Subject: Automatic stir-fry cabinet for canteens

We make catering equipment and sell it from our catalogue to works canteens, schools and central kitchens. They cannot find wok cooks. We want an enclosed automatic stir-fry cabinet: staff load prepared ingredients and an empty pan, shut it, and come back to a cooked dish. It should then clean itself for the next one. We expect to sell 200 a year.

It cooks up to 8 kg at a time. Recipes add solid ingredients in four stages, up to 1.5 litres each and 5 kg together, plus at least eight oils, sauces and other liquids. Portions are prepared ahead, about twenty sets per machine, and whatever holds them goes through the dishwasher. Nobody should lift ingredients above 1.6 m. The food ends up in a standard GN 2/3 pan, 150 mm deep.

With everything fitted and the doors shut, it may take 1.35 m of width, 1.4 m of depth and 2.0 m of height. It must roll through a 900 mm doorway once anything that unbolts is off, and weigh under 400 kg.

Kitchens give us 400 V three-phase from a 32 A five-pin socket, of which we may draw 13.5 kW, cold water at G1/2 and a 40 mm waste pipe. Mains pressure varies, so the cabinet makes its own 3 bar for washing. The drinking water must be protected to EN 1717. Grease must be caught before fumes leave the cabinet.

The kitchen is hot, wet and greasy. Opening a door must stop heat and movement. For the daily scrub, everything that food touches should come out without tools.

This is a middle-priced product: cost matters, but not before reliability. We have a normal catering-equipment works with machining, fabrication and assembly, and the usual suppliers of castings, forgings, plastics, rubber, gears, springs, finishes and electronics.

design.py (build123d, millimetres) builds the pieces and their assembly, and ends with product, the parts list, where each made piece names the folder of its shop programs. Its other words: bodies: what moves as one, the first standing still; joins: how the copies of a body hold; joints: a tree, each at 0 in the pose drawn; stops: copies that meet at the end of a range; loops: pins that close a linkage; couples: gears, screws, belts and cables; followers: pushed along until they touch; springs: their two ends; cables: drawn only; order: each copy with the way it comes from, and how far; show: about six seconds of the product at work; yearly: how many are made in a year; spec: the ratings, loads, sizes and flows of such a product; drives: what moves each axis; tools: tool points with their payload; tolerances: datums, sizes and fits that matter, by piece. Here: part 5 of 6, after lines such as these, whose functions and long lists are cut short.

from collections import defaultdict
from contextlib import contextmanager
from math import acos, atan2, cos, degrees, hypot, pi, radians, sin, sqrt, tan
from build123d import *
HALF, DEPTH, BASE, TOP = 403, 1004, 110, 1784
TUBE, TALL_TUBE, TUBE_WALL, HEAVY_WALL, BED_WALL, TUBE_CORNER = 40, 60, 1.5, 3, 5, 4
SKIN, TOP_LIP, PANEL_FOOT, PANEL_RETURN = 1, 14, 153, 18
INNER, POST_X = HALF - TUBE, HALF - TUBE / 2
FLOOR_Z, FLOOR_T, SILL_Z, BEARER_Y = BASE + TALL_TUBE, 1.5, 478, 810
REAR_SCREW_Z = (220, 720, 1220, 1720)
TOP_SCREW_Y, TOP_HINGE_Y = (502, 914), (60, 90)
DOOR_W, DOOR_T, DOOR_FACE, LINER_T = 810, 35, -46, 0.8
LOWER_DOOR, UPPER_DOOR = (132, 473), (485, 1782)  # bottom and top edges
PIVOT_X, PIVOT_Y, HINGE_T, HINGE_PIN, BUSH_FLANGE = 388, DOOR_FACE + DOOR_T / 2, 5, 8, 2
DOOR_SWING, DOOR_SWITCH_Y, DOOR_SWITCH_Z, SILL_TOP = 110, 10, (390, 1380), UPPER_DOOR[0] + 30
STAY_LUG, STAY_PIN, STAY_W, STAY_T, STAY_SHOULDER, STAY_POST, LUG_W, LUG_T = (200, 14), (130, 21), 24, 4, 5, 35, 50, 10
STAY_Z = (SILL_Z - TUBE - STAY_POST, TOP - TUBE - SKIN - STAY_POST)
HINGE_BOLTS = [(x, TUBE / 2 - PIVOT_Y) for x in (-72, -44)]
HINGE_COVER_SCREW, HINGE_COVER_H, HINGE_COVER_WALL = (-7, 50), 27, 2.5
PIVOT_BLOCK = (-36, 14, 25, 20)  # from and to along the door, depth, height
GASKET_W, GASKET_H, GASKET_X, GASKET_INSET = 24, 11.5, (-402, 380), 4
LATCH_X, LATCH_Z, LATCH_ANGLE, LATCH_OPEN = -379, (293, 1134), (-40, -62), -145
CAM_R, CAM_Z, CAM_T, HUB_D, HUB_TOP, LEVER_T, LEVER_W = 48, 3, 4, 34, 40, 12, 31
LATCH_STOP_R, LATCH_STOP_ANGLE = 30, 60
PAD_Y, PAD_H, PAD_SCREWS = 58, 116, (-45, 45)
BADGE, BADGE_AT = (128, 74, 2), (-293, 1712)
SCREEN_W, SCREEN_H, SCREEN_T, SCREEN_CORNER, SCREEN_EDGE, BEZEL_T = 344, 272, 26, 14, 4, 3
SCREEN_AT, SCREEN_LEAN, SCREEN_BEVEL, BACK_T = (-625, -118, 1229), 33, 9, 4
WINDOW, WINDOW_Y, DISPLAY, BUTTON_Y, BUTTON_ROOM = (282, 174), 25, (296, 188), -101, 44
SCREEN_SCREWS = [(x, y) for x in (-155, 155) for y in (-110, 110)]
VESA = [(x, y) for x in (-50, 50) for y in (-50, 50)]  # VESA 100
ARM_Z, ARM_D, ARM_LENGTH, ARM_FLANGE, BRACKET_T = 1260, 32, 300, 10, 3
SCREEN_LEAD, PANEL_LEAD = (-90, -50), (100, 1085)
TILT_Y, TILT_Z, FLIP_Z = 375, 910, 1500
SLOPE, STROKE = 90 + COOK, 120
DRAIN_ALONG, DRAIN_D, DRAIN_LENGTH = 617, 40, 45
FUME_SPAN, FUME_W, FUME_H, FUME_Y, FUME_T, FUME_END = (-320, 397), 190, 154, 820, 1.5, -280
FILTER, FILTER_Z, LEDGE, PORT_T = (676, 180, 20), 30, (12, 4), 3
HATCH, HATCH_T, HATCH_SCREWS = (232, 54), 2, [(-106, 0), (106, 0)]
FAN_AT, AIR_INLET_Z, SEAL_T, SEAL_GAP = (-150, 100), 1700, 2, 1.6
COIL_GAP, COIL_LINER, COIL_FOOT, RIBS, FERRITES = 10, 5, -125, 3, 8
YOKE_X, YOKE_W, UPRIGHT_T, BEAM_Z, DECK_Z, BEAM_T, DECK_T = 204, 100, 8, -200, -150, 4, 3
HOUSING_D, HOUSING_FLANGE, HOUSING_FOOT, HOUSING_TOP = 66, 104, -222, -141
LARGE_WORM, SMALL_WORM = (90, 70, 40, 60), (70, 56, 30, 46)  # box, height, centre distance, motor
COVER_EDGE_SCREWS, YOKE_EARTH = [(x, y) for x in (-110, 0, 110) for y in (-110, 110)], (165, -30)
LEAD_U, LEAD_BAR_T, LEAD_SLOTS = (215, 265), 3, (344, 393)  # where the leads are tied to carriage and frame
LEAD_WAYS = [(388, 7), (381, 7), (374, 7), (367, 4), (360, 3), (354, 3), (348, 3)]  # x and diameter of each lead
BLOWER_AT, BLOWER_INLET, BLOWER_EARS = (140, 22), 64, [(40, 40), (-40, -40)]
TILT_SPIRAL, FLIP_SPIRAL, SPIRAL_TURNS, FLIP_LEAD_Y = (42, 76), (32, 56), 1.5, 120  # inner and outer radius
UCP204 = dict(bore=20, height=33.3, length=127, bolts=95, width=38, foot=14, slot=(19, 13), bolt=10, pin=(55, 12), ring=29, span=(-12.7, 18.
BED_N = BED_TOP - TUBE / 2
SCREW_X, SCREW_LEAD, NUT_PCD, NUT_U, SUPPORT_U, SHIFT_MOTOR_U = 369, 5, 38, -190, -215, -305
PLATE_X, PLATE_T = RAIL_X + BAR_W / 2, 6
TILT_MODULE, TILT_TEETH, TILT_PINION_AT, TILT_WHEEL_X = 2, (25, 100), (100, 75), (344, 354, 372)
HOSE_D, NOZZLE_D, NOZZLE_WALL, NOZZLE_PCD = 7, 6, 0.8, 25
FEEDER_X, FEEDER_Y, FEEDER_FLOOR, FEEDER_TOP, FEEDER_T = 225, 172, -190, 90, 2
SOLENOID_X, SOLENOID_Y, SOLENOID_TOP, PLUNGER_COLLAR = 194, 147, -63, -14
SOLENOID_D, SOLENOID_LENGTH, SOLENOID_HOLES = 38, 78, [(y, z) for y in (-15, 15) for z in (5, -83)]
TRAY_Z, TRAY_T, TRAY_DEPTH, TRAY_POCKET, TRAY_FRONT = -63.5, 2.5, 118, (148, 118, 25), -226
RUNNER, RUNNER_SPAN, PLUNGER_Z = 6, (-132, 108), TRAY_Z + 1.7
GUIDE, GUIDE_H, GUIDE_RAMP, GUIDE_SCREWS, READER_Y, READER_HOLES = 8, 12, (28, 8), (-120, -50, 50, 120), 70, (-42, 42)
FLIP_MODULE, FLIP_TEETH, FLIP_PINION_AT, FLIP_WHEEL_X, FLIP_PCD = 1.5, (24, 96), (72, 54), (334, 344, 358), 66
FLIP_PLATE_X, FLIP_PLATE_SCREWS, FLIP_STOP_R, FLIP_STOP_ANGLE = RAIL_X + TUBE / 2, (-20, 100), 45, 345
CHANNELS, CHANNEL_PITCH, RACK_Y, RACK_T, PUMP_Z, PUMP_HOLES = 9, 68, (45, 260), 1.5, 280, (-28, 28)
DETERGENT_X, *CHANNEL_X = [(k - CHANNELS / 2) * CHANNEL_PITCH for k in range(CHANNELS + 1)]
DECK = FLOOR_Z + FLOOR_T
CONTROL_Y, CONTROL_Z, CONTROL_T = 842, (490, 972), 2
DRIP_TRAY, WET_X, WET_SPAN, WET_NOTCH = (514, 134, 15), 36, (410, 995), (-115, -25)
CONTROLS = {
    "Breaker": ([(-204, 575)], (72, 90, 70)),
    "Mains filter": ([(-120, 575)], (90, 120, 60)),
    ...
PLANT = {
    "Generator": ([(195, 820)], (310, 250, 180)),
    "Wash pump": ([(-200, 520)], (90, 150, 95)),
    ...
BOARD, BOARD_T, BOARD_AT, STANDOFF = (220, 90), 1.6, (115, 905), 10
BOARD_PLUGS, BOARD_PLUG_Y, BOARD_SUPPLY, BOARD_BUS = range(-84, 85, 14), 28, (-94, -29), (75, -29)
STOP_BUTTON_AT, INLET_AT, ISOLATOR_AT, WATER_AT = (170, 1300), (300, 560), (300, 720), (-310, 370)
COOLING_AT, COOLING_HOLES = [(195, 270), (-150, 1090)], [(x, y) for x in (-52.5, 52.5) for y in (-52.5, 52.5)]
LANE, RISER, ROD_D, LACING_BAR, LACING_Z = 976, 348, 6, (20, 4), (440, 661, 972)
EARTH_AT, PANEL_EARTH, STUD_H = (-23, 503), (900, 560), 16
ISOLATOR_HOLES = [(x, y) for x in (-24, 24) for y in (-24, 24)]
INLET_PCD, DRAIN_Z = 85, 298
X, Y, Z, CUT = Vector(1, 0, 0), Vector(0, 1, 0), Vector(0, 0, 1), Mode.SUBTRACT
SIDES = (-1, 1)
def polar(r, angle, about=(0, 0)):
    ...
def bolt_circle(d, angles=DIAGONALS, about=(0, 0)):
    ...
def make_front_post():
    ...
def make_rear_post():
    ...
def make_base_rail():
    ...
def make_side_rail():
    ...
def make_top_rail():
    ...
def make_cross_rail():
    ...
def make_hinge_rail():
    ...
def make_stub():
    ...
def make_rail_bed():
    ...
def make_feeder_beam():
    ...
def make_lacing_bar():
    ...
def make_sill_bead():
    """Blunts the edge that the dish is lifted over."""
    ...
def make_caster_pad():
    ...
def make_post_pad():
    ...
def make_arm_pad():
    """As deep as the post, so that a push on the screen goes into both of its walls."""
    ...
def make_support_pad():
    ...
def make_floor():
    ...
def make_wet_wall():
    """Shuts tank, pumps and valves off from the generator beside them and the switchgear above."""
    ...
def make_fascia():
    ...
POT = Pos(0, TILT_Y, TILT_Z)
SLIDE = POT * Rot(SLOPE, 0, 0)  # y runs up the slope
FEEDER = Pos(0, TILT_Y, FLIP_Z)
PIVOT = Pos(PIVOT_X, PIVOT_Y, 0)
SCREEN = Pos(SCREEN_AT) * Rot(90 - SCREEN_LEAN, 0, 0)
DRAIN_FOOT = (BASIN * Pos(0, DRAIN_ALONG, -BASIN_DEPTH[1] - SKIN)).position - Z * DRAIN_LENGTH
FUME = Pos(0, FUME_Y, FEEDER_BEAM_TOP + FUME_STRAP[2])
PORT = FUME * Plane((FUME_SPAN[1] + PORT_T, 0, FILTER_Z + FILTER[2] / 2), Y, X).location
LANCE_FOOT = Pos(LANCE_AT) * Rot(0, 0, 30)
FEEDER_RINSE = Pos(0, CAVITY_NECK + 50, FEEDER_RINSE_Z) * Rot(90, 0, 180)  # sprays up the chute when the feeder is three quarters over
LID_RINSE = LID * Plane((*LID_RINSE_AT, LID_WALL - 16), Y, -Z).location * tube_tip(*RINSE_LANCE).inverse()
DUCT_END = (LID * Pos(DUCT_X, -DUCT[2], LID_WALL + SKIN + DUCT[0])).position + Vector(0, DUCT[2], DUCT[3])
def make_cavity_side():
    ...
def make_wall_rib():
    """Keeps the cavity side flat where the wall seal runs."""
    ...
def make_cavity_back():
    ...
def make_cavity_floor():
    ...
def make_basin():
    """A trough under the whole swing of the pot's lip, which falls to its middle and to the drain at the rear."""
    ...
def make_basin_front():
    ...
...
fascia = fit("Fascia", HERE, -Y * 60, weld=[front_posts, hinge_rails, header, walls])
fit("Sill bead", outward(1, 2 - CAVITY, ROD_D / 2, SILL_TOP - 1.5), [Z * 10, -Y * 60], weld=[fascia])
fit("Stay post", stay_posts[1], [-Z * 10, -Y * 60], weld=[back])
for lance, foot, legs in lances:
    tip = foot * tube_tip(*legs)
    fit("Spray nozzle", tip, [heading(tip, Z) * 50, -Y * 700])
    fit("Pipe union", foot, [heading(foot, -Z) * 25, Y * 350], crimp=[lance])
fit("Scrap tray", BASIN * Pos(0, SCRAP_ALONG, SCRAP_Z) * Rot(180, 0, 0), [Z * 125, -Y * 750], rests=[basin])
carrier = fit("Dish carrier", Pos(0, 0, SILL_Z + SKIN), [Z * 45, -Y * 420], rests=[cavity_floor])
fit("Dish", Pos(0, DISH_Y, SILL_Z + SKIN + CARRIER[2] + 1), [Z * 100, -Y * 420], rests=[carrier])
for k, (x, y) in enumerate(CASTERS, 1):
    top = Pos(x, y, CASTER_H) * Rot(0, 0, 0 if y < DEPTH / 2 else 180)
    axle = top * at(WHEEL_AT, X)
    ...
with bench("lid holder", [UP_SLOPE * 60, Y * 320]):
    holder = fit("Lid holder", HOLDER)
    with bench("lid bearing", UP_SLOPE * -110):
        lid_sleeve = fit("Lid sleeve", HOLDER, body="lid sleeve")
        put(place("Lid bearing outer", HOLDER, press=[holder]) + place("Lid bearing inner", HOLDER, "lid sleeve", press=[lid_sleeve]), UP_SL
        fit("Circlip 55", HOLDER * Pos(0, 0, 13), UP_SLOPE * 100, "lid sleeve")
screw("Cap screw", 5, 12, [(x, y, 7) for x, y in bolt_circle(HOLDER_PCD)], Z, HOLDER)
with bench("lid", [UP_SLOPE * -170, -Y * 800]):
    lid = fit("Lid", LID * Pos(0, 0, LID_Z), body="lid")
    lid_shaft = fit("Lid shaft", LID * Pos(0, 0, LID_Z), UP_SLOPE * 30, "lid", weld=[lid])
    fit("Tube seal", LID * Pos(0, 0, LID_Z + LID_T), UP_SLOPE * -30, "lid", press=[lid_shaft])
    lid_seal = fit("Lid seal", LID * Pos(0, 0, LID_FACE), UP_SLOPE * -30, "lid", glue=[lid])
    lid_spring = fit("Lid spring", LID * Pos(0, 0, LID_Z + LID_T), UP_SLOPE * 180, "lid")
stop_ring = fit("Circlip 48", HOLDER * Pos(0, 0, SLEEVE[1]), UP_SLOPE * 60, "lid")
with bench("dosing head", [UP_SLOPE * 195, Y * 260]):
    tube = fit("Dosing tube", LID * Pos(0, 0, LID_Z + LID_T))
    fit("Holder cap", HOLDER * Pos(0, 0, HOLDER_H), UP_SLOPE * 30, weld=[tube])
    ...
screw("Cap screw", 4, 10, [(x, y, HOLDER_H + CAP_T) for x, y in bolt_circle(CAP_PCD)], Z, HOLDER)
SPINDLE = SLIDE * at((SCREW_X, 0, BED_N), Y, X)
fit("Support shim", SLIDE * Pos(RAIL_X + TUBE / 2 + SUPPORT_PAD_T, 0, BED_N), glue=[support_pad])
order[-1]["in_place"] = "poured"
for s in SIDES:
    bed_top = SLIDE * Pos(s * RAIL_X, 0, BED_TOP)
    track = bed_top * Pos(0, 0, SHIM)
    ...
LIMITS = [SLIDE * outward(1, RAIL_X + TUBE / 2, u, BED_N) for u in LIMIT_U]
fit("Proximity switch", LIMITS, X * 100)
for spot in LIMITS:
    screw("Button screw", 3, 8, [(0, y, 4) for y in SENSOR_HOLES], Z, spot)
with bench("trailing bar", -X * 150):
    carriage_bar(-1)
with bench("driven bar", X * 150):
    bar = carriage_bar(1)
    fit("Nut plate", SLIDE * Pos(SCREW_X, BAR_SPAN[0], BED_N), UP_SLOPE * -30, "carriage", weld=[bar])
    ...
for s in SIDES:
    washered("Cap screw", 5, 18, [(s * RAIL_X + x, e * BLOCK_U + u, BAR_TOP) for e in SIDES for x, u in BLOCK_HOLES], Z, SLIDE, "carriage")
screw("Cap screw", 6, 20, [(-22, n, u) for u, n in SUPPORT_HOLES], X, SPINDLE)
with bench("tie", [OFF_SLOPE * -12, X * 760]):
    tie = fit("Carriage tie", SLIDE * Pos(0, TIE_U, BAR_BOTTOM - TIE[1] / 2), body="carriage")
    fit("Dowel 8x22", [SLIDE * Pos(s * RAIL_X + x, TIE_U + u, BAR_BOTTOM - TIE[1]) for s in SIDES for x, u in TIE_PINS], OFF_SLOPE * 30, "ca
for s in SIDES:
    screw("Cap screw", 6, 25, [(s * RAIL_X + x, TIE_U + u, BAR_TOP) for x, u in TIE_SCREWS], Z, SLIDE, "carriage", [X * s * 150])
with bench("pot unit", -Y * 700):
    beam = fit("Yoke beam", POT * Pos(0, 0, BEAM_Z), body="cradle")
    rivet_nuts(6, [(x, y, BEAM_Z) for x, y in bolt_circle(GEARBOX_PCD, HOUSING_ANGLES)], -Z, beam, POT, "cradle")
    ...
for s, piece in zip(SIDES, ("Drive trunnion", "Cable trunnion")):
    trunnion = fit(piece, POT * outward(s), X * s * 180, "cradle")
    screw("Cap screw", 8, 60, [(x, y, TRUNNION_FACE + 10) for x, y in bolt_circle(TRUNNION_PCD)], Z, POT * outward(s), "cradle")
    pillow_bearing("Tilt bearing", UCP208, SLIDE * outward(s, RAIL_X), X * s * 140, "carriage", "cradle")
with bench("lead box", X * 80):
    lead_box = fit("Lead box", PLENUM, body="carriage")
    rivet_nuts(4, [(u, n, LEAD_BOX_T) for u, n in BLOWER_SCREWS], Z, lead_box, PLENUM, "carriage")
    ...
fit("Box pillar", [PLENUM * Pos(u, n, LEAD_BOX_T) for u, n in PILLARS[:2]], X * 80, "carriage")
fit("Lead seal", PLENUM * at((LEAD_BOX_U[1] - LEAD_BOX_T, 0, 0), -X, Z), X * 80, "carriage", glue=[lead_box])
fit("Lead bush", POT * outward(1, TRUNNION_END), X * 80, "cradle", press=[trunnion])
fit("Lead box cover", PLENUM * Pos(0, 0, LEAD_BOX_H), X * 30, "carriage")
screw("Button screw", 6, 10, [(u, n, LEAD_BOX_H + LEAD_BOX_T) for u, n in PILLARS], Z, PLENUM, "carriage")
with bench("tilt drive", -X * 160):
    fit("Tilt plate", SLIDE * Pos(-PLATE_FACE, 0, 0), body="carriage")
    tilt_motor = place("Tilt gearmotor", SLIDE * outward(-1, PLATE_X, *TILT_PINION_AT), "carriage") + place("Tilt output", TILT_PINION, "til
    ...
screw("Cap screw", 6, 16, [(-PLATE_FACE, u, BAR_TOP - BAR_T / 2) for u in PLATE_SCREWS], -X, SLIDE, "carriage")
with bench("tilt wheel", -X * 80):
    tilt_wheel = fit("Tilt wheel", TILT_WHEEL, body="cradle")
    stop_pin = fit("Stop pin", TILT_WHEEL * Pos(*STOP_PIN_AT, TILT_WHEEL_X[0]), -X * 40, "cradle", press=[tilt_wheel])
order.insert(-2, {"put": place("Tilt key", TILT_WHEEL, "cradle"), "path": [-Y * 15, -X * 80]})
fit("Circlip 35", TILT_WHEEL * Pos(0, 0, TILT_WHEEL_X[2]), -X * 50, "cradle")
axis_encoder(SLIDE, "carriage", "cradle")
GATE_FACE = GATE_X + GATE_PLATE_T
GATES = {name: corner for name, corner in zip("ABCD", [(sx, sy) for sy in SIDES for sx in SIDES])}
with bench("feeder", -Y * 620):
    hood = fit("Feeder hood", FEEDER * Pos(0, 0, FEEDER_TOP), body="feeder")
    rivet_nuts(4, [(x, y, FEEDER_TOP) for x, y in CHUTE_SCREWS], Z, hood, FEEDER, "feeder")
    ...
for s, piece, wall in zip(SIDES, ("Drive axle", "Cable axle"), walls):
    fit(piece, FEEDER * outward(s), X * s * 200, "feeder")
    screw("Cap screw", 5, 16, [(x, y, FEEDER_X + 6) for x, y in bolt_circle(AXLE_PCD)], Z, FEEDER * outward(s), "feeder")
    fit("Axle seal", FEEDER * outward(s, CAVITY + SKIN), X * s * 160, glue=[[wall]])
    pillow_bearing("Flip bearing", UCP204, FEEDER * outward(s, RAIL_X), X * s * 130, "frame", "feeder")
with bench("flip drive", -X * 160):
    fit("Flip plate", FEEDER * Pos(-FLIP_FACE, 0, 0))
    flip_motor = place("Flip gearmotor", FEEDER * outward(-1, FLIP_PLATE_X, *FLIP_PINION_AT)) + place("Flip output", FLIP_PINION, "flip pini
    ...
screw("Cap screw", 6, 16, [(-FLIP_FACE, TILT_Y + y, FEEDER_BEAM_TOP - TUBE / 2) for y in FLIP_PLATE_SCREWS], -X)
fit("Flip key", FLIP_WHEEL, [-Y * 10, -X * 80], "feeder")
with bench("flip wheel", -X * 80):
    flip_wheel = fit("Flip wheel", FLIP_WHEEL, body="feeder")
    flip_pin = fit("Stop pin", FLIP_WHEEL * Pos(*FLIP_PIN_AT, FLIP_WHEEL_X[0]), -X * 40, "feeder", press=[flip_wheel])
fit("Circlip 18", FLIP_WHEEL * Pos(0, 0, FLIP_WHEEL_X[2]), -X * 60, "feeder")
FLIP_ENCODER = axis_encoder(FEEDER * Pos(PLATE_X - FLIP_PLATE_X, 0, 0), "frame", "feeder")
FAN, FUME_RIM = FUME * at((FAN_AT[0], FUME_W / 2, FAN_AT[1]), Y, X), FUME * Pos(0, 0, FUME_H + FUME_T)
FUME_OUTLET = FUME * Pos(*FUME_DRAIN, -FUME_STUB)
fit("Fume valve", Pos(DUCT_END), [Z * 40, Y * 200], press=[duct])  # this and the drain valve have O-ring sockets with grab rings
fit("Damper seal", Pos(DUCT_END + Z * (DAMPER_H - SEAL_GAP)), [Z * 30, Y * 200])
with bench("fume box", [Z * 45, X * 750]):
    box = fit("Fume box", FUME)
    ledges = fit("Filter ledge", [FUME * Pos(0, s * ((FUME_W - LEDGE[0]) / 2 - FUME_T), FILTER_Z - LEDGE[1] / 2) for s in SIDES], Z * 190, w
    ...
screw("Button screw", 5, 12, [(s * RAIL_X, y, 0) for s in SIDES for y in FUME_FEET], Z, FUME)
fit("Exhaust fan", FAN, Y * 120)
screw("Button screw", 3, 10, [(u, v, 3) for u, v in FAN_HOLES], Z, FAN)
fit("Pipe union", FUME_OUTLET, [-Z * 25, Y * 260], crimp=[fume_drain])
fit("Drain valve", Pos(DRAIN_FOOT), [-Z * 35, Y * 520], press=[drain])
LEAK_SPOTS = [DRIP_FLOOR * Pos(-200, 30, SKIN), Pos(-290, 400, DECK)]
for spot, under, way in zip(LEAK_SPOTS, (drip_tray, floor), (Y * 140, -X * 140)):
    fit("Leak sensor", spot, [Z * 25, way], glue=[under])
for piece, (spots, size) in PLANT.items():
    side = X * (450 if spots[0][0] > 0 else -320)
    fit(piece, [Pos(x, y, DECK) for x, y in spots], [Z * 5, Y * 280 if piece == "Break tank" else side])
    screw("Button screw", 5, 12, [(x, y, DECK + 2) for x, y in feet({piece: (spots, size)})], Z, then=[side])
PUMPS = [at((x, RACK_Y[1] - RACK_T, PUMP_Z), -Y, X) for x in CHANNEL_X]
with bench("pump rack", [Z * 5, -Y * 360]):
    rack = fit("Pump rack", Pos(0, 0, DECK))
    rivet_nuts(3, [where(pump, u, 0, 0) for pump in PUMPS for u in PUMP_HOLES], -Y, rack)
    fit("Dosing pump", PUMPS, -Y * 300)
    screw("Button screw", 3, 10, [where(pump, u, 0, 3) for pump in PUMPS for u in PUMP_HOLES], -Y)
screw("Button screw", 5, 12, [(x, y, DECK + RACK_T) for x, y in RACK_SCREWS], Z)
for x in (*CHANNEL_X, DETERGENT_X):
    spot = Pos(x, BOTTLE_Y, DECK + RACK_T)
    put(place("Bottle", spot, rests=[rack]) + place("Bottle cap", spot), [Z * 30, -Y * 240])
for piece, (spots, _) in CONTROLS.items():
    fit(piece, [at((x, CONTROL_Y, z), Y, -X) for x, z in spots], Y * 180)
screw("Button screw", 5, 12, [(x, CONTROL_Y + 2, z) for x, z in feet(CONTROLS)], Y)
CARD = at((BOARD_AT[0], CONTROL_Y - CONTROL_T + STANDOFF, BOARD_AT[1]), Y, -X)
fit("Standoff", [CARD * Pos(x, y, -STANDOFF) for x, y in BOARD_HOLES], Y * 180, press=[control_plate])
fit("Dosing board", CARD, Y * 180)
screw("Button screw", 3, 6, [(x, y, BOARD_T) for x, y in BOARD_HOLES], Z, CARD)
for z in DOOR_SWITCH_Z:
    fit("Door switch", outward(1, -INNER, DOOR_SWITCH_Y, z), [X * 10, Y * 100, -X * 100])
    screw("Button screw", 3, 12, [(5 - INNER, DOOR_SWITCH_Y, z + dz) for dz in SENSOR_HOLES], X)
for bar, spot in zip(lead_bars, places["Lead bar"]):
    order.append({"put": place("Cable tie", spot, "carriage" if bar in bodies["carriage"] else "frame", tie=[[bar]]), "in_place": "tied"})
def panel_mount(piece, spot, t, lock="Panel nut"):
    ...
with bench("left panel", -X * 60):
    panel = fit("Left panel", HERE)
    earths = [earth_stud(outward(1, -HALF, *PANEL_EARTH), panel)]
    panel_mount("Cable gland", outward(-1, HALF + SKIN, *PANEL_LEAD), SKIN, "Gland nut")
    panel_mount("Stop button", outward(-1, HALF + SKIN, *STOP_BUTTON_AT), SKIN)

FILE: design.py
def door(name, edges, latch_z, angle, switch_z, stay_z, lift):
    """An insulated pan with its gasket, pivot bushes, latch and stay, slid on to the middle hinge pin."""
    body, latch, (bottom, top) = f"{name.lower()} door", f"{name.lower()} latch", edges
    face, inside = at((0, DOOR_FACE, sum(edges) / 2), -Y, X), DOOR_FACE + DOOR_T
    rose = at((LATCH_X, DOOR_FACE, latch_z), -Y, X)
    lever = rose * Rot(0, 0, angle)
    with bench(body, [Z * lift, -Y * 120]):
        skin = fit(f"{name} door", face, body=body)
        pivots = fit("Pivot block", [PIVOT * Pos(0, 0, z) for z in (bottom + SKIN, top - SKIN - PIVOT_BLOCK[3])], Y * 50, body, weld=[skin])
        fit("Latch pad", rose * Pos(0, 0, -SKIN), Y * 50, body, weld=[skin])
        lug = fit("Stay lug", Pos(*STAY_LUG, stay_z), Y * 50, body, weld=[skin])
        fit(f"{name} core", face * Pos(0, 0, LINER_T - DOOR_T), Y * 90, body, glue=[skin])
        liner = fit(f"{name} liner", face * Pos(0, 0, -DOOR_T), Y * 50, body, weld=[skin, lug])
        middle_x, middle_z = sum(GASKET_X) / 2, sum(edges) / 2
        for piece, x, z, inward in (("Cross", middle_x, bottom + GASKET_INSET, Z), ("Cross", middle_x, top - GASKET_INSET, -Z),
                                    (name, GASKET_X[1], middle_z, -X), (name, GASKET_X[0], middle_z, X)):
            seal = fit(f"{piece} gasket", at((x, inside, z), Y, inward.cross(Y)), Y * 20, body, glue=[liner])
        fit("Door magnet", at((4 - INNER, inside, switch_z), Y, X), Y * 20, body, glue=[liner])
        for z, s, pivot in zip(edges, SIDES, pivots):
            fit("Door bush", PIVOT * at((0, 0, z), Z * s), Z * s * 30, body, press=[[pivot]])
        latch_stop = screw("Cap screw", 6, 12, [(*polar(LATCH_STOP_R, LATCH_STOP_ANGLE), 0)], Z, rose, body)
        fit("Latch washer", rose, -Y * 20, body)
        friction = fit("Wave washer", rose * Pos(0, 0, CAM_Z / 2), -Y * 20, body)
        with bench(latch, -Y * 30):
            hub = fit("Latch hub", lever * Pos(0, 0, CAM_Z + CAM_T), body=latch)
            cam = fit("Latch cam", lever * Pos(0, 0, CAM_Z), Y * 20, latch, weld=[hub])
            arm = fit("Latch lever", lever * Pos(0, 0, HUB_TOP), -Y * 20, latch, weld=[hub])
            fit("Latch grip", lever * Pos(0, 0, HUB_TOP + LEVER_T / 2), heading(lever, X) * 110, latch, glue=[arm])
        fit("Latch pivot", rose, -Y * 80, body)
    stay, eye = f"{name.lower()} stay", at((*STAY_LUG, stay_z - STAY_SHOULDER), Z, STAY_SHUT)
    with bench(stay, [-Y * 150, -X * 700]):
        link = fit("Door stay", eye, body=stay)
        fit("Stay bush", eye, Z * 10, stay, press=[link])
    pins = [fit("Stay screw", at((*spot, stay_z), -Z), [-Z * 16, -Y * 150, -X * 700], on)[0] for spot, on in ((STAY_PIN, "frame"), (STAY_LUG, body))]
    for step in order[-3:]:  # the door is moved forward out of the way for these steps
        step["aside"] = {copy: -Y * 300 for copy in bodies[body][:-1] + bodies[latch]}
    joint(body, "hinge", "frame", body, PIVOT * Pos(0, 0, bottom), range=[0, DOOR_SWING], after={latch: LATCH_OPEN - angle})
    joint(latch, "hinge", body, latch, rose, range=[LATCH_OPEN - angle, LATCH_ANGLE[0] - angle], holds_by=friction + cam)
    stop(body, 0, seal[0], front_posts[0])  # the gasket bears on the post through the fascia
    joint(stay, "hinge", body, stay, eye)
    loops.append({"between": [stay, "frame"], "type": "slot", "at": (*STAY_PIN, stay_z - STAY_T / 2), "axis": Z, "along": STAY_SHUT.normalized()})
    stop(body, DOOR_SWING, link[0], pins[0])
    for end in (LATCH_OPEN, LATCH_ANGLE[0]):
        stop(latch, end - angle, cam[0], latch_stop[0])
    return skin


def hinge(piece, z, pin, pin_z, way):
    with bench(f"hinge at {z}", way):
        leaf = fit(piece, PIVOT * Pos(0, 0, z))
        fit(pin, PIVOT * Pos(0, 0, z + pin_z), Z * 45, weld=[leaf])


hinge("Hinge plate", SILL_Z, "Middle hinge pin", -19, -Y * 120)
screw("Hex bolt", 6, 16, [(x, y, SILL_Z + HINGE_T) for x, y in HINGE_BOLTS], Z, PIVOT)
door("Lower", LOWER_DOOR, LATCH_Z[0], LATCH_ANGLE[0], DOOR_SWITCH_Z[0], STAY_Z[0], -18)
hinge_z = FLOOR_Z - TUBE - HINGE_T
hinge("Hinge plate", hinge_z, "Dowel 8x22", -4, [-Z * 14, -Y * 80])
fit("Nut M6", [PIVOT * at((x, y, hinge_z), -Z) for x, y in HINGE_BOLTS], [-Z * 8, -Y * 100])
upper_door = door("Upper", UPPER_DOOR, LATCH_Z[1], LATCH_ANGLE[1], DOOR_SWITCH_Z[1], STAY_Z[1], 18)
fit("Door plaque", at((BADGE_AT[0], DOOR_FACE, BADGE_AT[1]), -Y, X), -Y * 20, "upper door", glue=[upper_door])
with bench("right panel", X * 60):
    panel = fit("Right panel", HERE)
    earths.append(earth_stud(outward(-1, -HALF, *PANEL_EARTH), panel))
fit("Grease filter", FUME * Pos(FUME_END + 3 + FILTER[0] / 2, 0, FILTER_Z), X * 700, rests=[ledges])
with bench("filter hatch", X * 30):
    hatch = fit("Filter hatch", PORT * Pos(0, 0, SEAL_GAP))
    fit("Hatch seal", PORT * Pos(0, 0, SEAL_GAP - SEAL_T), -X * 20, glue=[hatch])
fit("Thumb screw", [PORT * Pos(u, v, SEAL_GAP + HATCH_T) for u, v in HATCH_SCREWS], X * 30)
fit("Top panel", Pos(0, 0, TOP), Z * 30)
screw("Button screw", 5, 10, [(s * POST_X, y, TOP + SKIN) for s in SIDES for y in TOP_SCREW_Y] + [(-POST_X, y, TOP + SKIN) for y in TOP_HINGE_Y], Z)
CROWN = PIVOT * Pos(0, 0, TOP + SKIN)
hinge("Top hinge", TOP + SKIN, "Dowel 8x22", HINGE_T - 22, Z * 30)
screw("Button screw", 5, 16, [(x, y, HINGE_T) for x, y in TOP_HINGE_SCREWS], Z, CROWN)
fit("Hinge cover", CROWN, Z * 30)
screw("Button screw", 5, 25, [(*HINGE_COVER_SCREW, HINGE_COVER_H)], Z, CROWN)
REAR = DEPTH + 2 * SKIN
with bench("rear panel", Y * 80):
    panel = fit("Rear panel", Pos(0, REAR, 0))
    fit("Cooling fan", [at((x, REAR - SKIN, z), -Y, X) for x, z in COOLING_AT], -Y * 30)
    screw("Button screw", 4, 10, [(x + u, REAR, z + v) for x, z in COOLING_AT for u, v in COOLING_HOLES], Y)
    fit("Mains inlet", at((INLET_AT[0], REAR, INLET_AT[1]), Y, X), Y * 50)
    screw("Button screw", 4, 10, [(x, REAR - SKIN, z) for x, z in bolt_circle(INLET_PCD, about=INLET_AT)], -Y)
    main_switch = at((ISOLATOR_AT[0], REAR, ISOLATOR_AT[1]), Y, X)
    fit("Isolator", main_switch * Pos(0, 0, -SKIN), -Y * 60)
    fit("Isolator handle", main_switch, Y * 60)
    screw("Button screw", 4, 16, [(u, v, 6) for u, v in ISOLATOR_HOLES], Z, main_switch)
    panel_mount("Water inlet", at((WATER_AT[0], REAR, WATER_AT[1]), Y, X), SKIN)
    panel_mount("Drain outlet", at((0, REAR, DRAIN_Z), Y, X), SKIN, "Drain nut")
    earths.append(earth_stud(at((INLET_AT[0], REAR - SKIN, EARTH_AT[1]), -Y), panel))
screw("Button screw", 5, 12, [(s * POST_X, REAR, z) for s in SIDES for z in REAR_SCREW_Z], Y)
for z in LATCH_Z:
    keeper = outward(-1, HALF + SKIN, DOOR_FACE, z)
    fit("Latch keeper", keeper, -X * 60)
    screw("Countersunk screw", 6, 20, [(x, y, KEEPER_FOOT) for x, y in KEEPER_HOLES], Z, keeper)

# ---- Screen
ARM_ROOT, SCREEN_REAR = HALF + SKIN + ARM_FLANGE, SCREEN * Pos(0, 0, -SCREEN_T - BACK_T)
with bench("screen arm", -X * 60):
    arm = fit("Screen arm", outward(-1, ARM_ROOT, PAD_Y, ARM_Z))
    fit("Arm flange", Pos(-ARM_ROOT, PAD_Y, ARM_Z), X * 20, weld=[arm])
    fit("Screen bracket", SCREEN_REAR, -X * 180, weld=[arm])
    fit("Arm plug", outward(-1, ARM_ROOT + ARM_LENGTH, PAD_Y, ARM_Z), -X * 20, press=[arm])
screw("Cap screw", 6, 20, [(-ARM_ROOT, PAD_Y, ARM_Z + dz) for dz in PAD_SCREWS], -X)
with bench("screen", heading(SCREEN, Z) * 60):
    behind = heading(SCREEN, -Z) * 40
    fit("Screen housing", SCREEN)
    fit("Display", SCREEN * Pos(0, WINDOW_Y, 0), behind)
    panel_mount("Power button", SCREEN * Pos(0, BUTTON_Y, 0), BEZEL_T)
    with bench("screen back", behind):
        fit("Screen back", SCREEN_REAR)
        panel_mount("Cable gland", SCREEN_REAR * at((*SCREEN_LEAD, 0), -Z), BACK_T, "Gland nut")
    screw("Button screw", 4, 12, [(x, y, 0) for x, y in SCREEN_SCREWS], -Z, SCREEN_REAR)
screw("Button screw", 4, 8, [(x, y, -BRACKET_T) for x, y in VESA], -Z, SCREEN_REAR)

# ================================================================ Leads and hoses
# Rails
#   400 V 3P+N+E, 22 A: mains inlet - isolator - breaker - filter - two contactors in series - generator (held to 11.7 kW, 18 A).
#   230 V, 4 A: one phase behind the contactors - branch breaker - both servo drives. 230 V, 3 A: filter - branch breaker - power supply.
#   24 V, 25 A: power supply - safety relay, controller with screen and fans, both brushless drivers.
#   24 V, switched by the contactors' fourth poles: dosing board, junction box, and the controller's outputs for pumps and valves.
#   Earth: inlet - stud on the control plate, which is welded to the frame - studs on the yoke and on the side and rear panels.
# Loads and inputs
#   Coil: generator, two litz leads of 10 mm2 through the lead box and the cable trunnion.
#   Spin gearmotor and its Hall sensors: Brushless driver-2, 2.5 mm2 (20 A peak) the same way.
#   Heat sensor: controller, a screened lead the same way. Coil blower (1.6 A): controller, which heats only while it runs.
#   Tilt gearmotor with brake and encoder: Servo drive-1, hybrid lead of 0.75 mm2 (8.5 A peak). Absolute encoder: controller.
#   Shift motor with brake and encoder: Servo drive-2, hybrid lead. Its two limit switches: controller.
#   Flip gearmotor: Brushless driver-1. Absolute encoder: controller.
#   Four solenoids (16 A for 0.3 s, one at a time and with the pot still, then 0.3 A): relays in the junction box, fed by 1.5 mm2 through the cable axle.
#   Those four relays and nine dosing pumps (0.4 A each): dosing board, on the controller's RS-485 port.
#   Tray reader, float, level and leak sensors, valves, wash pump (4.2 A, 0.75 mm2), detergent pump, fans and screen: controller. A leak stops all pumps and shuts the inlet.
#   Stop button, both door switches and the coil's cut-out: safety relay. It drops both contactors and watches their mirror contacts,
#   opens safe torque off on all four drives, so that the brakes close, and tells the controller.
# Water: inlet - fill valve - air gap of the break tank - wash pump - one valve each for the pot's, the lid's and the feeder's nozzle, in hose 10x1.5.
#   The tank's overflow pipe ends in free air behind the cabinet, apart from the waste.
#   Nothing is drawn back from the basin. Water boiled in the docked pot steams the lid's face and the fume box.
# Leads at the rear share one lane and are laced to its bars; their crossings and lacing are not drawn
cables = []
SHEATH, POWER, LITZ_SLEEVE, HOSE, EARTH = "black rubber", "#d96a1e plastic", "#e8e2cc plastic", "#e6dfc4 plastic", "#b9c21c plastic"
WATER, WASTE = "#4a7fc0 plastic", "#8a8f94 plastic"


def cable(d, finish, *legs):
    """Each leg is (body, frame, corners), or only corners if it lies on the frame; corners are rounded to over three diameters."""
    through = []
    for leg in legs:
        body, frame, corners = leg if isinstance(leg, tuple) else ("frame", HERE, leg)
        points = [where(frame, c) for c in corners]
        points = points[:1] + [b for a, b in zip(points, points[1:]) if (b - a).length > 0.01]
        ways = [(b - a).normalized() for a, b in zip(points, points[1:])]
        through.append([body, points[0], ways[0]])
        for a, corner, b, into, away in zip(points, points[1:], points[2:], ways, ways[1:]):
            room = min((corner - a).length * (0.95 if a is points[0] else 0.48), (b - corner).length * (0.95 if b is points[-1] else 0.48))
            back = min(3.6 * d * tan(radians(into.get_angle(away) / 2)), room)
            through += [[body, corner - into * back, into], [body, corner + away * back, away]] * (back > 0.2)
        through.append([body, points[-1], ways[-1]])
    cables.append({"d": d, "finish": finish, "through": through})


def port(piece, across=0, end=1, copy=0):
    """From the cable lane on to the upper or lower terminal strip of a unit on the control plate."""
    spots, (_, l, h) = CONTROLS[piece]
    x, z = spots[copy][0] + across, spots[copy][1] + end * (l / 2 - 10)
    return [(x, LANE, z), (x, CONTROL_Y + h, z)]


def socket(x, y=BOARD_PLUG_Y, height=0):
    x, y, z = where(CARD, x, y, BOARD_T + height)
    return [(x, LANE, z), (x, y, z)]


def spiral(x, radii):
    """Loose turns round the X axis, which wind and unwind like a clock spring; they start at the top and leave at the bottom."""
    steps = round(12 * SPIRAL_TURNS)
    return [(x, *polar(radii[0] + (radii[1] - radii[0]) * k / steps, 90 + 30 * k)) for k in range(steps + 1)]


def on_carriage(x, d):
    """A lead's way over the carriage's lead bar."""
    return [(x, LEAD_U[0] + u, LEAD_N + d / 2) for u in (-55, 15)]


def carriage_loop(s, x, d):
    """The fixed leg of a loop from the carriage: under the frame's lead bar, and down the side bay to the cable lane."""
    start, foot = (where(SLIDE, s * x, LEAD_U[1] + u, BED_N - TUBE / 2 - LEAD_BAR_T - d / 2) for u in (70, -95))
    return [start, foot, (s * x, foot.Y, 640), (s * x, 860, 640), (s * (x - 40), LANE, 640), (s * 255, LANE, 640)]


def downpipe(s, z, k):
    """From the top of a side bay down its rear corner to the cable lane."""
    x, y = s * RISER, 950 - 9 * k
    return [(x, y, z), (x, y, 1010), (s * 290, LANE, 1000)]


upper_io, lower_io = ((port("Controller", across, end) for across in range(-85, 86, 5)) for end in (1, -1))
GENERATOR = [[(x, LANE, 480), (x, 935, 420), (x, 935, DECK + PLANT["Generator"][1][2])] for x in range(70, 240, 50)]

# ---- Supply and control
cable(12, SHEATH, [(INLET_AT[0], y, z) for y, z in ((REAR - 36, INLET_AT[1]), (900, INLET_AT[1]), (900, ISOLATOR_AT[1]), (REAR - SKIN - 55, ISOLATOR_AT[1]))])
cable(12, SHEATH, [(ISOLATOR_AT[0] - 31, LANE, ISOLATOR_AT[1]), (230, LANE, ISOLATOR_AT[1])] + port("Breaker"))
TO_EARTH = [(EARTH_AT[0], LANE, EARTH_AT[1]), where(MAIN_EARTH, 0, 0, STUD_H)]
cable(4, EARTH, [(INLET_AT[0] - x, LANE, INLET_AT[1]) for x in (27, 60)] + TO_EARTH)
for stud in earths:
    cable(4, EARTH, [where(stud, 0, 0, z) for z in (STUD_H, STUD_H + 22)] + TO_EARTH)
for d, source, load in (
    (10, port("Breaker", 0, -1), port("Mains filter", 0, -1)),
    (10, port("Mains filter"), port("Contactor")),
    (10, port("Contactor", 0, -1), port("Contactor", 0, 1, 1)),
    (10, port("Contactor", 0, -1, 1), GENERATOR[0]),
    (6, port("Mains filter", 25), port("Branch breaker", -9)),
    (6, port("Contactor", -9, -1, 1), port("Branch breaker", 9)),
    (6, port("Branch breaker", -9, -1), port("Power supply", -50, -1)),
    *[(6, port("Branch breaker", 6 + 6 * k, -1), port("Servo drive", -35, -1, k)) for k in (0, 1)],
    *[(6, port("Power supply", 30 * k), port("Brushless driver", 0, -1, k)) for k in (0, 1)],
    (6, port("Power supply", -15), port("Contactor", 10)),
    (6, port("Contactor", 10, -1), port("Contactor", 10, 1, 1)),
    (5, port("Contactor", 9, -1, 1), socket(*BOARD_SUPPLY, 10)),
    (5, port("Contactor", -16, -1, 1), next(upper_io)),
    (6, port("Power supply", -50), port("Safety relay", 17)),
    (5, port("Power supply", -30), next(lower_io)),
    *[(4, port("Safety relay", 5 * k - 18), port("Contactor", -15, 1, k)) for k in (0, 1)],
    *[(4, port("Safety relay", 5 * k - 8), port("Servo drive", 0, -1, k)) for k in (0, 1)],
    *[(4, port("Safety relay", 5 * k + 2), port("Brushless driver", -25, -1, k)) for k in (0, 1)],
    (3, port("Safety relay", 12), next(lower_io)),
    *[(4, next(lower_io), port(drive, 0, 1, k)) for drive in ("Servo drive", "Brushless driver") for k in (0, 1)],
    (4, next(upper_io), socket(*BOARD_BUS)),
    (4, next(lower_io), GENERATOR[1]),
):
    cable(d, SHEATH, source[::-1] + load)

# ---- Pot unit and carriage
COIL_LEAD_Z, EYE_LEAD = COIL_FOOT + 6, where(EYE, 0, -15, 1.5)

for (x, d), (finish, inside, (y, z), target) in zip(LEAD_WAYS, (
    *[(LITZ_SLEEVE, [(118, 5 * s, COIL_LEAD_Z), (194, 5 * s, COIL_LEAD_Z)], (4.5 * s, -5), GENERATOR[2 + (s > 0)]) for s in SIDES],
    (POWER, [(120, -82, HOUSING_FOOT - 32), (120, -82, -165), (197, -60, -60), (197, -40, 4)], (-5, 4), port("Brushless driver", 25, -1, 1)),
    (EARTH, [(*YOKE_EARTH, DECK_Z + STUD_H), (*YOKE_EARTH, -105), (198, -22, -70), (198, -22, -25)], (-2, 9.5), TO_EARTH),
    (SHEATH, [EYE_LEAD, *[(*polar(186, angle), EYE_LEAD.Z) for angle in (68, 44, 20)], (197, 30, -35)], (6, 3), next(lower_io)),
    (SHEATH, [(118, 16, COIL_LEAD_Z), (198, 16, COIL_LEAD_Z), (198, 16, -30)], (2, 7), port("Safety relay", 18, -1)),
)):
    turns = spiral(x, TILT_SPIRAL)
    hub = [where(Rot(SLOPE, 0, 0), turns[k]) for k in (0, 2)]
    cable(d, finish, ("cradle", POT, [*inside, (inside[-1][0], y, z), (x, y, z), *hub]),
          ("carriage", SLIDE, [*turns[3:], (x, 40, -TILT_SPIRAL[1]), *on_carriage(x, d)]), carriage_loop(1, x, d) + target)
x, d = LEAD_WAYS[-1]
cable(d, SHEATH, ("carriage", SLIDE, [(x, BLOWER_AT[0], BLOWER_AT[1] - 47), (x, BLOWER_AT[0], LEAD_N + d / 2), on_carriage(x, d)[1]]), carriage_loop(1, x, d) + next(upper_io))
TILT_PLUG = (TILT_PINION_AT[0] + 150, TILT_PINION_AT[1] + LARGE_WORM[2])
cable(9, POWER, ("carriage", SLIDE, [(-PLATE_X - 3, *TILT_PLUG), (-378, *TILT_PLUG), (-378, 160, 50), *on_carriage(-378, 9)]), carriage_loop(-1, 378, 9) + port("Servo drive", 35, -1))
cable(5, SHEATH, ("carriage", SLIDE, [(-392, 29, 0), (-392, 110, 0), *on_carriage(-388, 5)]), carriage_loop(-1, 388, 5) + next(lower_io))
for d, start, z, target in ((9, where(SPINDLE, 0, 38, SHIFT_MOTOR_U - 36), 530, port("Servo drive", 35, -1, 1)),
                            *[(3, where(limit, 0, -15, 4), 600 + 8 * k, next(lower_io)) for k, limit in enumerate(LIMITS)]):
    foot = start - OFF_SLOPE * ((start.Z - z) / OFF_SLOPE.Z)
    cable(d, POWER if d > 5 else SHEATH, [start, foot, (start.X, 850, z), (RISER - 5, LANE, 640), (255, LANE, 640)] + target)

# ---- Feeder and top of the cabinet
PLUG_X, UNDER_TRAY = GATE_FACE + 16, FEEDER_FLOOR + FEEDER_T + 3
JUNCTION_FOOT, JUNCTION_TOP = (JUNCTION_Z + s * JUNCTION_SIZE[1] / 2 for s in SIDES)
AXLE_LEADS = [(6, (0, -2.7), port("Contactor", 16, -1, 1))]
AXLE_LEADS += zip([2.5] * 5, bolt_circle(8.6, range(20, 161, 35)), [socket(x) for x in BOARD_PLUGS[CHANNELS:]] + [next(upper_io)])
for k, (d, (y, z), target) in enumerate(AXLE_LEADS):
    x, tied = LEAD_WAYS[k + 1][0], LEAD_BAR_T + d / 2 - UCP204["height"]
    turns = spiral(x, FLIP_SPIRAL)
    down = [(x, FLIP_LEAD_Y - 25, tied), (x, FLIP_LEAD_Y + 30, tied), (x, FLIP_LEAD_Y + 130, -100)]
    cable(d, SHEATH, ("feeder", FEEDER, [(PLUG_X - z, y + 20, JUNCTION_TOP), (PLUG_X - z, y + 20, TRAY_Z), (PLUG_X - z, y, z), (x, y, z), turns[0], turns[2]]),
          [where(FEEDER, p) for p in turns[3:] + down] + downpipe(1, FLIP_Z - 100, k) + target)
for sx, sy in GATES.values():
    if sx > 0:
        way = [(SOLENOID_X, sy * y, JUNCTION_Z) for y in (JUNCTION_SIZE[0] / 2, SOLENOID_Y - SOLENOID_D / 2)]
    else:
        lane, drop = RUNNER_SPAN[1] + 12 + 3 * sy, 25 + 10 * sy
        way = [(PLUG_X, drop, JUNCTION_FOOT), (PLUG_X, drop, UNDER_TRAY), (PLUG_X + 3 * sy, lane, UNDER_TRAY), (-SOLENOID_X - 3 * sy, lane, UNDER_TRAY),
               (-SOLENOID_X, sy * 80, UNDER_TRAY), (-SOLENOID_X, sy * 80, JUNCTION_Z), (-SOLENOID_X, sy * (SOLENOID_Y - SOLENOID_D / 2), JUNCTION_Z)]
    cable(5, SHEATH, ("feeder", FEEDER, way))
cable(2, SHEATH, ("feeder", FEEDER, [(0, READER_Y + 15, FEEDER_FLOOR), (0, READER_Y + 15, UNDER_TRAY + 6), (0, 0, UNDER_TRAY + 6),
                                     (PLUG_X, 0, UNDER_TRAY + 6), (PLUG_X, 0, JUNCTION_FOOT)]))
FLIP_PLUG = where(FEEDER, SMALL_WORM[1] / 2 - FLIP_PLATE_X, FLIP_PINION_AT[0] + 95, FLIP_PINION_AT[1] + 61)
cable(6, POWER, [FLIP_PLUG, FLIP_PLUG + Z * 40, (-RISER, 680, FLIP_PLUG.Z + 40)] + downpipe(-1, FLIP_PLUG.Z + 40, 0) + port("Brushless driver", 25))
cable(5, SHEATH, [where(FLIP_ENCODER, 0, y, 12) for y in (-29, -85)] + downpipe(-1, FLIP_Z - 85, 1) + next(upper_io))
cable(5, SHEATH, [where(SCREEN, *SCREEN_LEAD, 5 - SCREEN_T), where(SCREEN, *SCREEN_LEAD, -SCREEN_T - 50), (-650, -70, PANEL_LEAD[1] + 8), (-570, -20, PANEL_LEAD[1] + 22),
                  (-470, 60, PANEL_LEAD[1] - 5), (-440, *PANEL_LEAD), (-380, *PANEL_LEAD), (-380, PANEL_LEAD[0], 1390)] + downpipe(-1, 1390, 2) + next(upper_io))
for s in SIDES:
    cable(2, SHEATH, [where(SCREEN, 2 * s, y, 8 - SCREEN_T) for y in (BUTTON_Y + 9, WINDOW_Y - DISPLAY[1] / 2)])
cable(3, SHEATH, [(COOLING_AT[0][0], y, COOLING_AT[0][1] + z) for y, z in ((REAR - 14, 60), (REAR - 14, 85), (LANE, 120), (LANE, 190))] + next(upper_io))
for k, start, across in ((4, [(x, *STOP_BUTTON_AT) for x in (36 - HALF - SKIN, -RISER)] + [(-RISER, STOP_BUTTON_AT[0], 1403)], 10),
                         (3, [(2.5 - INNER, y, DOOR_SWITCH_Z[1]) for y in (19, 60)], 0)):
    cable(4, SHEATH, start + downpipe(-1, start[-1][2], k) + port("Safety relay", across, -1))
cable(4, SHEATH, [(2.5 - INNER, y, DOOR_SWITCH_Z[0]) for y in (19, 60)] + [(-RISER, 120, z) for z in (DOOR_SWITCH_Z[0], 500)]
      + [(-POST_X, y, 500) for y in (200, 900)] + [(-340, LANE, 500)] + port("Safety relay", -10, -1))
start = where(LEAK_SPOTS[0], 0, 0, 8)
cable(3, SHEATH, [start, start + Z * 20, (start.X, LANE, start.Z + 20)] + next(upper_io))
for start in (where(FAN, 0, 50, 40), DUCT_END + Vector(50, 0, -10), Vector(COOLING_AT[1][0], REAR - 14, COOLING_AT[1][1] - 60)):
    cable(3, SHEATH, [start, start - Z * 25, (start.X, LANE - 4, start.Z - 50)] + next(upper_io))


# ---- Dosing
def bottle_top(x):
    return Vector(x, BOTTLE_Y + BOTTLE_NECK, DECK + RACK_T + BOTTLE[2] + 28)


def into_union(spot, size, run):
    """The last straight of a hose."""
    return [where(spot, 0, 0, size[2] - size[3] - back) for back in (run, 0)]


def floor_lead(start, over, track, target):
    """A lead from the rack: back, down to the floor, and along its track to the cable lane."""
    cable(3, SHEATH, [start, (start.X, over, start.Z), (start.X, over, DECK + 8), (track, 400, DECK + 8), (track, LANE, DECK + 8), (track, LANE, 470)] + target)


def float_lead(x, k):
    floor_lead(bottle_top(x) + Vector(20, 6, -12), 360, WET_NOTCH[0] + 15 + 4 * k, next(lower_io))


for k, (x, pump, end) in enumerate(zip(CHANNEL_X, PUMPS, HOSE_ENDS)):
    cap, suction, delivery = bottle_top(x), where(pump, -10, 36, 16), where(pump, 10, 36, 16)
    lane, level, riser = 285 + 8 * k, 352 + 8 * k, 770 - 8 * k
    fan_in, barb = into_union(end, HOSE_UNION, 40 + end.position.X / 3)
    cable(HOSE_D, HOSE, [cap, cap + Z * 35, (suction.X, suction.Y, cap.Z + 35), suction])
    cable(HOSE_D, HOSE, [delivery, (delivery.X, delivery.Y, 352), (delivery.X, lane, 352), (-285, lane, 352), (-RISER - 2, lane + 70, level),
                         (-RISER - 2, riser, level), (-RISER - 2, riser, fan_in.Z), (-200, fan_in.Y, fan_in.Z), fan_in, barb])
    floor_lead(where(pump, 0, 0, -62), 345, WET_NOTCH[0] + 52 + 4 * k, socket(BOARD_PLUGS[k]))
    float_lead(x, k)
float_lead(DETERGENT_X, -1)

# ---- Water, waste and their leads
(WASH_PUMP,), (DETERGENT_PUMP,), (TANK_AT,), VALVES = (PLANT[piece][0] for piece in ("Wash pump", "Detergent pump", "Break tank", "Water valve"))
TANK, (TANK_W, TANK_L, TANK_H) = Pos(*TANK_AT, DECK), PLANT["Break tank"][1]
VALVE_X, VALVE_Z, HOSE_Z = VALVES[0][0], DECK + 18, 335


def pump_port(piece, s):
    ((x, y),), (w, l, h) = PLANT[piece]
    return Vector(x + s * w / 5, y + 15 - l / 2, DECK + h + 5)


def arch(start, end, z=HOSE_Z):
    return [start, (start.X, start.Y, z), (end.X, end.Y, z), end]


def left_riser(y, low, high):
    """Up the left side bay, outside the dosing hoses."""
    return [(20 - RISER, y, low), (20 - RISER, y, SILL_Z + 20), (-RISER - 16, y, SILL_Z + 110), (-RISER - 16, y, high)]


OUTLETS = [Vector(x, y - 19, DECK + 50) for x, y in VALVES]
SUCTION = where(TANK, TANK_OUTLET[0], -TANK_L / 2 - 22, TANK_OUTLET[1])
cable(10, WATER, [(WATER_AT[0], y, WATER_AT[1]) for y in (REAR - 30, 900)] + [(-355, 900, z) for z in (290, VALVE_Z)] + [(VALVE_X - 22.5, 900, VALVE_Z)])
cable(10, WATER, arch(OUTLETS[0], where(TANK, *TANK_INLET, TANK_H + 14), 415))
cable(12, WATER, [SUCTION] + arch(Vector(SUCTION.X, 540, SUCTION.Z), pump_port("Wash pump", 1)))
cable(10, WATER, arch(pump_port("Wash pump", -1), Vector(VALVE_X, 480, VALVE_Z), 315) + [(VALVE_X, VALVES[-1][1] - 30, VALVE_Z)])
for (_, rear), (_, front) in zip(VALVES[1:], VALVES[2:]):
    cable(10, WATER, [(VALVE_X, front + 30, VALVE_Z), (VALVE_X, rear - 30, VALVE_Z)])
bend, barb = into_union(LANCE_FOOT, PIPE_UNION, 60)
cable(10, WATER, [OUTLETS[1], OUTLETS[1] + Z * 80, bend, barb])
for outlet, foot, y, z in ((OUTLETS[2], LID_RINSE, 782, 1345), (OUTLETS[3], FEEDER_RINSE, 694, 1362)):
    bend, barb = into_union(foot, PIPE_UNION, 38)
    cable(10, WATER, [outlet, outlet + Z * 70, *left_riser(y, 400, z), (bend.X - 50, bend.Y, z), bend, barb])
cable(HOSE_D, HOSE, [bottle_top(DETERGENT_X), bottle_top(DETERGENT_X) + Z * 35, *arch(Vector(-215, 270, 386), pump_port("Detergent pump", -1), 386)])
cable(HOSE_D, HOSE, arch(pump_port("Detergent pump", 1), SUCTION + Vector(0, 10, 11), 285))
WASTE_PORT = [(x, DRAIN_FOOT.Y + 36, DRAIN_Z) for x in (-75, -23)]
cable(10, WASTE, into_union(FUME_OUTLET, PIPE_UNION, 35)[::-1] + [(-RISER - 16, 850, 1300), (-RISER - 16, 850, 720), (-275, 775, 540), (-275, 775, 420), (-200, 700, 330)] + WASTE_PORT)
cable(DRAIN_D, WASTE, [(0, y, DRAIN_Z) for y in (DRAIN_FOOT.Y + 70, REAR - 25)])
WASH_PLUG = Vector(*WASH_PUMP, DECK + 85)
for start in (*[Vector(x, y + 10, DECK + 85) for x, y in VALVES], WASH_PLUG, Vector(*DETERGENT_PUMP, DECK + 55),
              Vector(-20, DRAIN_FOOT.Y - 50, DRAIN_Z + 25), where(TANK, 30, 0, TANK_H), where(LEAK_SPOTS[1], 0, 0, 8)):
    x, z = WET_NOTCH[0] + 7, DECK + TANK_H + 14
    cable(5.5 if start is WASH_PLUG else 3, SHEATH, [start, (start.X, start.Y, z), (x, start.Y + 30, z), (x, LANE, z), (x, LANE, 470)] + next(upper_io))


def copies(name, piece):
    return [spot * piece for spot in places[name]]


if __name__ == "__main__":
    assembly = Compound(children=[
        *copies("Base rail", make_base_rail()),  # Base rail
        *copies("Front post", make_front_post()),  # Front post
        *copies("Rear post", make_rear_post()),  # Rear post
        *copies("Rivet nut M3", make_rivet_nut(3)),  # Rivet nut M3
        *copies("Rivet nut M5", make_rivet_nut(5)),  # Rivet nut M5
        *copies("Hinge rail", make_hinge_rail()),  # Hinge rail
        *copies("Rivet stud", make_rivet_stud()),  # Rivet stud
        *copies("Cross rail", make_cross_rail()),  # Cross rail
        *copies("Caster pad", make_caster_pad()),  # Caster pad
        *copies("Floor", make_floor()),  # Floor
        *copies("Wet wall", make_wet_wall()),  # Wet wall
        *copies("Side rail", make_side_rail()),  # Side rail
        *copies("Rivet nut M6", make_rivet_nut(6)),  # Rivet nut M6
        *copies("Stay post", make_stay_post()),  # Stay post
        *copies("Lacing bar", make_lacing_bar()),  # Lacing bar
        *copies("Post pad", make_post_pad()),  # Post pad
        *copies("Arm pad", make_arm_pad()),  # Arm pad
        *copies("Stub", make_stub()),  # Stub
        *copies("Rail bed", make_rail_bed()),  # Rail bed
        *copies("Rail stop", make_rail_stop()),  # Rail stop
        *copies("Lead bar", make_lead_bar()),  # Lead bar
        *copies("Feeder beam", make_feeder_beam()),  # Feeder beam
        *copies("Rivet nut M10", make_rivet_nut(10)),  # Rivet nut M10
        *copies("Support pad", make_support_pad()),  # Support pad
        *copies("Top rail", make_top_rail()),  # Top rail
        *copies("Cavity back", make_cavity_back()),  # Cavity back
        *copies("Lid seat", make_lid_seat()),  # Lid seat
        *copies("Fume collar", make_fume_collar()),  # Fume collar
        *copies("Fume duct", make_fume_duct()),  # Fume duct
        *copies("Control plate", make_control_plate()),  # Control plate
        *copies("Earth stud", make_earth_stud()),  # Earth stud
        *copies("Cavity floor", make_cavity_floor()),  # Cavity floor
        *copies("Dowel 8x22", make_dowel_8x22()),  # Dowel 8x22
        *copies("Basin", make_basin()),  # Basin
        *copies("Basin front", make_basin_front()),  # Basin front
        *copies("Basin back", make_basin_back()),  # Basin back
        *copies("Drain", make_drain()),  # Drain
        *copies("Lance collar", make_lance_collar()),  # Lance collar
        *copies("Wash lance", make_wash_lance()),  # Wash lance
        *copies("Rinse lance", make_rinse_lance()),  # Rinse lance
        *copies("Drip tray", make_drip_tray()),  # Drip tray
        *copies("Cavity side", make_cavity_side()),  # Cavity side
        *copies("Wall rib", make_wall_rib()),  # Wall rib
        *copies("Fascia", make_fascia()),  # Fascia
        *copies("Sill bead", make_sill_bead()),  # Sill bead
        *copies("Spray nozzle", make_spray_nozzle()),  # Spray nozzle
        *copies("Pipe union", make_pipe_union()),  # Pipe union
        *copies("Scrap tray", make_scrap_tray()),  # Scrap tray
        *copies("Dish carrier", make_dish_carrier()),  # Dish carrier
        *copies("Dish", make_dish()),  # Dish
        *copies("Caster plate", make_caster_plate()),  # Caster plate
        *copies("Caster fork", make_caster_fork()),  # Caster fork
        *copies("Caster wheel", make_caster_wheel()),  # Caster wheel
        *copies("Hex bolt M8x12", make_screw("Hex bolt", 8, 12)),  # Hex bolt M8x12
        *copies("Lid holder", make_lid_holder()),  # Lid holder
        *copies("Lid sleeve", make_lid_sleeve()),  # Lid sleeve
        *copies("Lid bearing outer", make_lid_bearing_outer()),  # Lid bearing outer
        *copies("Lid bearing inner", make_lid_bearing_inner()),  # Lid bearing inner
        *copies("Circlip 55", make_circlip_55()),  # Circlip 55
        *copies("Cap screw M5x12", make_screw("Cap screw", 5, 12)),  # Cap screw M5x12
        *copies("Lid", make_lid()),  # Lid
        *copies("Lid shaft", make_lid_shaft()),  # Lid shaft

        *copies("Tube seal", make_tube_seal()),  # Tube seal
        *copies("Lid seal", make_lid_seal()),  # Lid seal
        *copies("Lid spring", make_lid_spring()),  # Lid spring
        *copies("Circlip 48", make_circlip_48()),  # Circlip 48
        *copies("Dosing tube", make_dosing_tube()),  # Dosing tube
        *copies("Holder cap", make_holder_cap()),  # Holder cap
        *copies("Nozzle disc", make_nozzle_disc()),  # Nozzle disc
        *copies("Centre nozzle", make_centre_nozzle()),  # Centre nozzle
        *copies("Nozzle", make_nozzle()),  # Nozzle
        *copies("Hose union", make_hose_union()),  # Hose union
        *copies("Cap screw M4x10", make_screw("Cap screw", 4, 10)),  # Cap screw M4x10
        *copies("Support shim", make_support_shim()),  # Support shim
        *copies("Rail shim", make_rail_shim()),  # Rail shim
        *copies("Shift buffer", make_shift_buffer()),  # Shift buffer
        *copies("Guide block", make_guide_block()),  # Guide block
        *copies("Guide rail", make_guide_rail()),  # Guide rail
        *copies("Cap screw M5x16", make_screw("Cap screw", 5, 16)),  # Cap screw M5x16
        *copies("Proximity switch", make_proximity_switch()),  # Proximity switch
        *copies("Button screw M3x8", make_screw("Button screw", 3, 8)),  # Button screw M3x8
        *copies("Carriage bar", make_carriage_bar()),  # Carriage bar
        *copies("Nut plate", make_nut_plate()),  # Nut plate
        *copies("Ball screw", make_ball_screw()),  # Ball screw
        *copies("Ball nut", make_ball_nut()),  # Ball nut
        *copies("Cap screw M5x20", make_screw("Cap screw", 5, 20)),  # Cap screw M5x20
        *copies("Screw support", make_screw_support()),  # Screw support
        *copies("Support ring", make_support_ring()),  # Support ring
        *copies("Lock nut", make_lock_nut()),  # Lock nut
        *copies("Coupling", make_coupling()),  # Coupling
        *copies("Shift motor", make_shift_motor()),  # Shift motor
        *copies("Shift rotor", make_shift_rotor()),  # Shift rotor
        *copies("Cap screw M3x12", make_screw("Cap screw", 3, 12)),  # Cap screw M3x12
        *copies("Washer M5", make_washer(5)),  # Washer M5
        *copies("Cap screw M5x18", make_screw("Cap screw", 5, 18)),  # Cap screw M5x18
        *copies("Cap screw M6x20", make_screw("Cap screw", 6, 20)),  # Cap screw M6x20
        *copies("Carriage tie", make_carriage_tie()),  # Carriage tie
        *copies("Cap screw M6x25", make_screw("Cap screw", 6, 25)),  # Cap screw M6x25
        *copies("Yoke beam", make_yoke_beam()),  # Yoke beam
        *copies("Yoke deck", make_yoke_deck()),  # Yoke deck
        *copies("Yoke upright", make_yoke_upright()),  # Yoke upright
        *copies("Coil bracket", make_coil_bracket()),  # Coil bracket
        *copies("Spin housing", make_spin_housing()),  # Spin housing
        *copies("Spin bearing inner", make_spin_bearing_inner()),  # Spin bearing inner
        *copies("Spin bearing outer", make_spin_bearing_outer()),  # Spin bearing outer
        *copies("Spin shaft", make_spin_shaft()),  # Spin shaft
        *copies("Circlip 25", make_circlip_25()),  # Circlip 25
        *copies("Shaft seal", make_shaft_seal()),  # Shaft seal
        *copies("Spin key", make_spin_key()),  # Spin key
        *copies("Flange key", make_flange_key()),  # Flange key
        *copies("Countersunk screw M6x35", make_screw("Countersunk screw", 6, 35)),  # Countersunk screw M6x35
        *copies("Spin gearmotor", make_spin_gearmotor()),  # Spin gearmotor
        *copies("Spin output", make_spin_output()),  # Spin output
        *copies("Circlip 18", make_circlip_18()),  # Circlip 18
        *copies("Cap screw M6x80", make_screw("Cap screw", 6, 80)),  # Cap screw M6x80
        *copies("Drive flange", make_drive_flange()),  # Drive flange
        *copies("Coil former", make_coil_former()),  # Coil former
        *copies("Coil winding", make_coil_winding()),  # Coil winding
        *copies("Coil liner", make_coil_liner()),  # Coil liner
        *copies("Ferrite bar", make_ferrite_bar()),  # Ferrite bar
        *copies("Button screw M5x16", make_screw("Button screw", 5, 16)),  # Button screw M5x16
        *copies("Heat sensor", make_heat_sensor()),  # Heat sensor
        *copies("Shroud", make_shroud()),  # Shroud
        *copies("Rivet nut M4", make_rivet_nut(4)),  # Rivet nut M4
        *copies("Drive cover", make_drive_cover()),  # Drive cover
        *copies("Button screw M4x12", make_screw("Button screw", 4, 12)),  # Button screw M4x12
        *copies("Shroud ring", make_shroud_ring()),  # Shroud ring
        *copies("Ring upstand", make_ring_upstand()),  # Ring upstand
        *copies("Ring rim", make_ring_rim()),  # Ring rim
        *copies("Heat shield", make_heat_shield()),  # Heat shield
        *copies("Button screw M3x6", make_screw("Button screw", 3, 6)),  # Button screw M3x6
        *copies("Pot", make_pot()),  # Pot
        *copies("Pot boss", make_pot_boss()),  # Pot boss
        *copies("Pot skirt", make_pot_skirt()),  # Pot skirt
        *copies("Pot rib", make_pot_rib()),  # Pot rib
        *copies("Pot washer", make_pot_washer()),  # Pot washer
        *copies("Pot nut", make_pot_nut()),  # Pot nut
        *copies("Trunnion pad", make_trunnion_pad()),  # Trunnion pad
        *copies("Wall disc", make_wall_disc()),  # Wall disc
        *copies("Wall seal", make_wall_seal()),  # Wall seal
        *copies("Drive trunnion", make_drive_trunnion()),  # Drive trunnion
        *copies("Cap screw M8x60", make_screw("Cap screw", 8, 60)),  # Cap screw M8x60
        *copies("Tilt bearing block", make_tilt_bearing_block()),  # Tilt bearing block
        *copies("Tilt bearing ring", make_tilt_bearing_ring()),  # Tilt bearing ring
        *copies("Set screw M8x8", make_screw("Set screw", 8, 8)),  # Set screw M8x8
        *copies("Washer M14", make_washer(14)),  # Washer M14
        *copies("Hex bolt M14x35", make_screw("Hex bolt", 14, 35)),  # Hex bolt M14x35
        *copies("Block pin", make_block_pin()),  # Block pin
        *copies("Cable trunnion", make_cable_trunnion()),  # Cable trunnion
        *copies("Lead box", make_lead_box()),  # Lead box
        *copies("Coil blower", make_coil_blower()),  # Coil blower
        *copies("Box pillar", make_box_pillar()),  # Box pillar
        *copies("Nut M6", make_nut_m6()),  # Nut M6
        *copies("Lead seal", make_lead_seal()),  # Lead seal
        *copies("Lead bush", make_lead_bush()),  # Lead bush
        *copies("Lead box cover", make_lead_box_cover()),  # Lead box cover
        *copies("Button screw M6x10", make_screw("Button screw", 6, 10)),  # Button screw M6x10
        *copies("Tilt plate", make_tilt_plate()),  # Tilt plate
        *copies("Tilt gearmotor", make_tilt_gearmotor()),  # Tilt gearmotor
        *copies("Tilt output", make_tilt_output()),  # Tilt output
        *copies("Cap screw M6x16", make_screw("Cap screw", 6, 16)),  # Cap screw M6x16
        *copies("Tilt buffer", make_tilt_buffer()),  # Tilt buffer
        *copies("Nut M10", make_nut_m10()),  # Nut M10
        *copies("Tilt pinion", make_tilt_pinion()),  # Tilt pinion
        *copies("Tilt wheel", make_tilt_wheel()),  # Tilt wheel
        *copies("Stop pin", make_stop_pin()),  # Stop pin
        *copies("Tilt key", make_tilt_key()),  # Tilt key
        *copies("Circlip 35", make_circlip_35()),  # Circlip 35
        *copies("Encoder bracket", make_encoder_bracket()),  # Encoder bracket
        *copies("Button screw M5x8", make_screw("Button screw", 5, 8)),  # Button screw M5x8
        *copies("Encoder", make_encoder()),  # Encoder
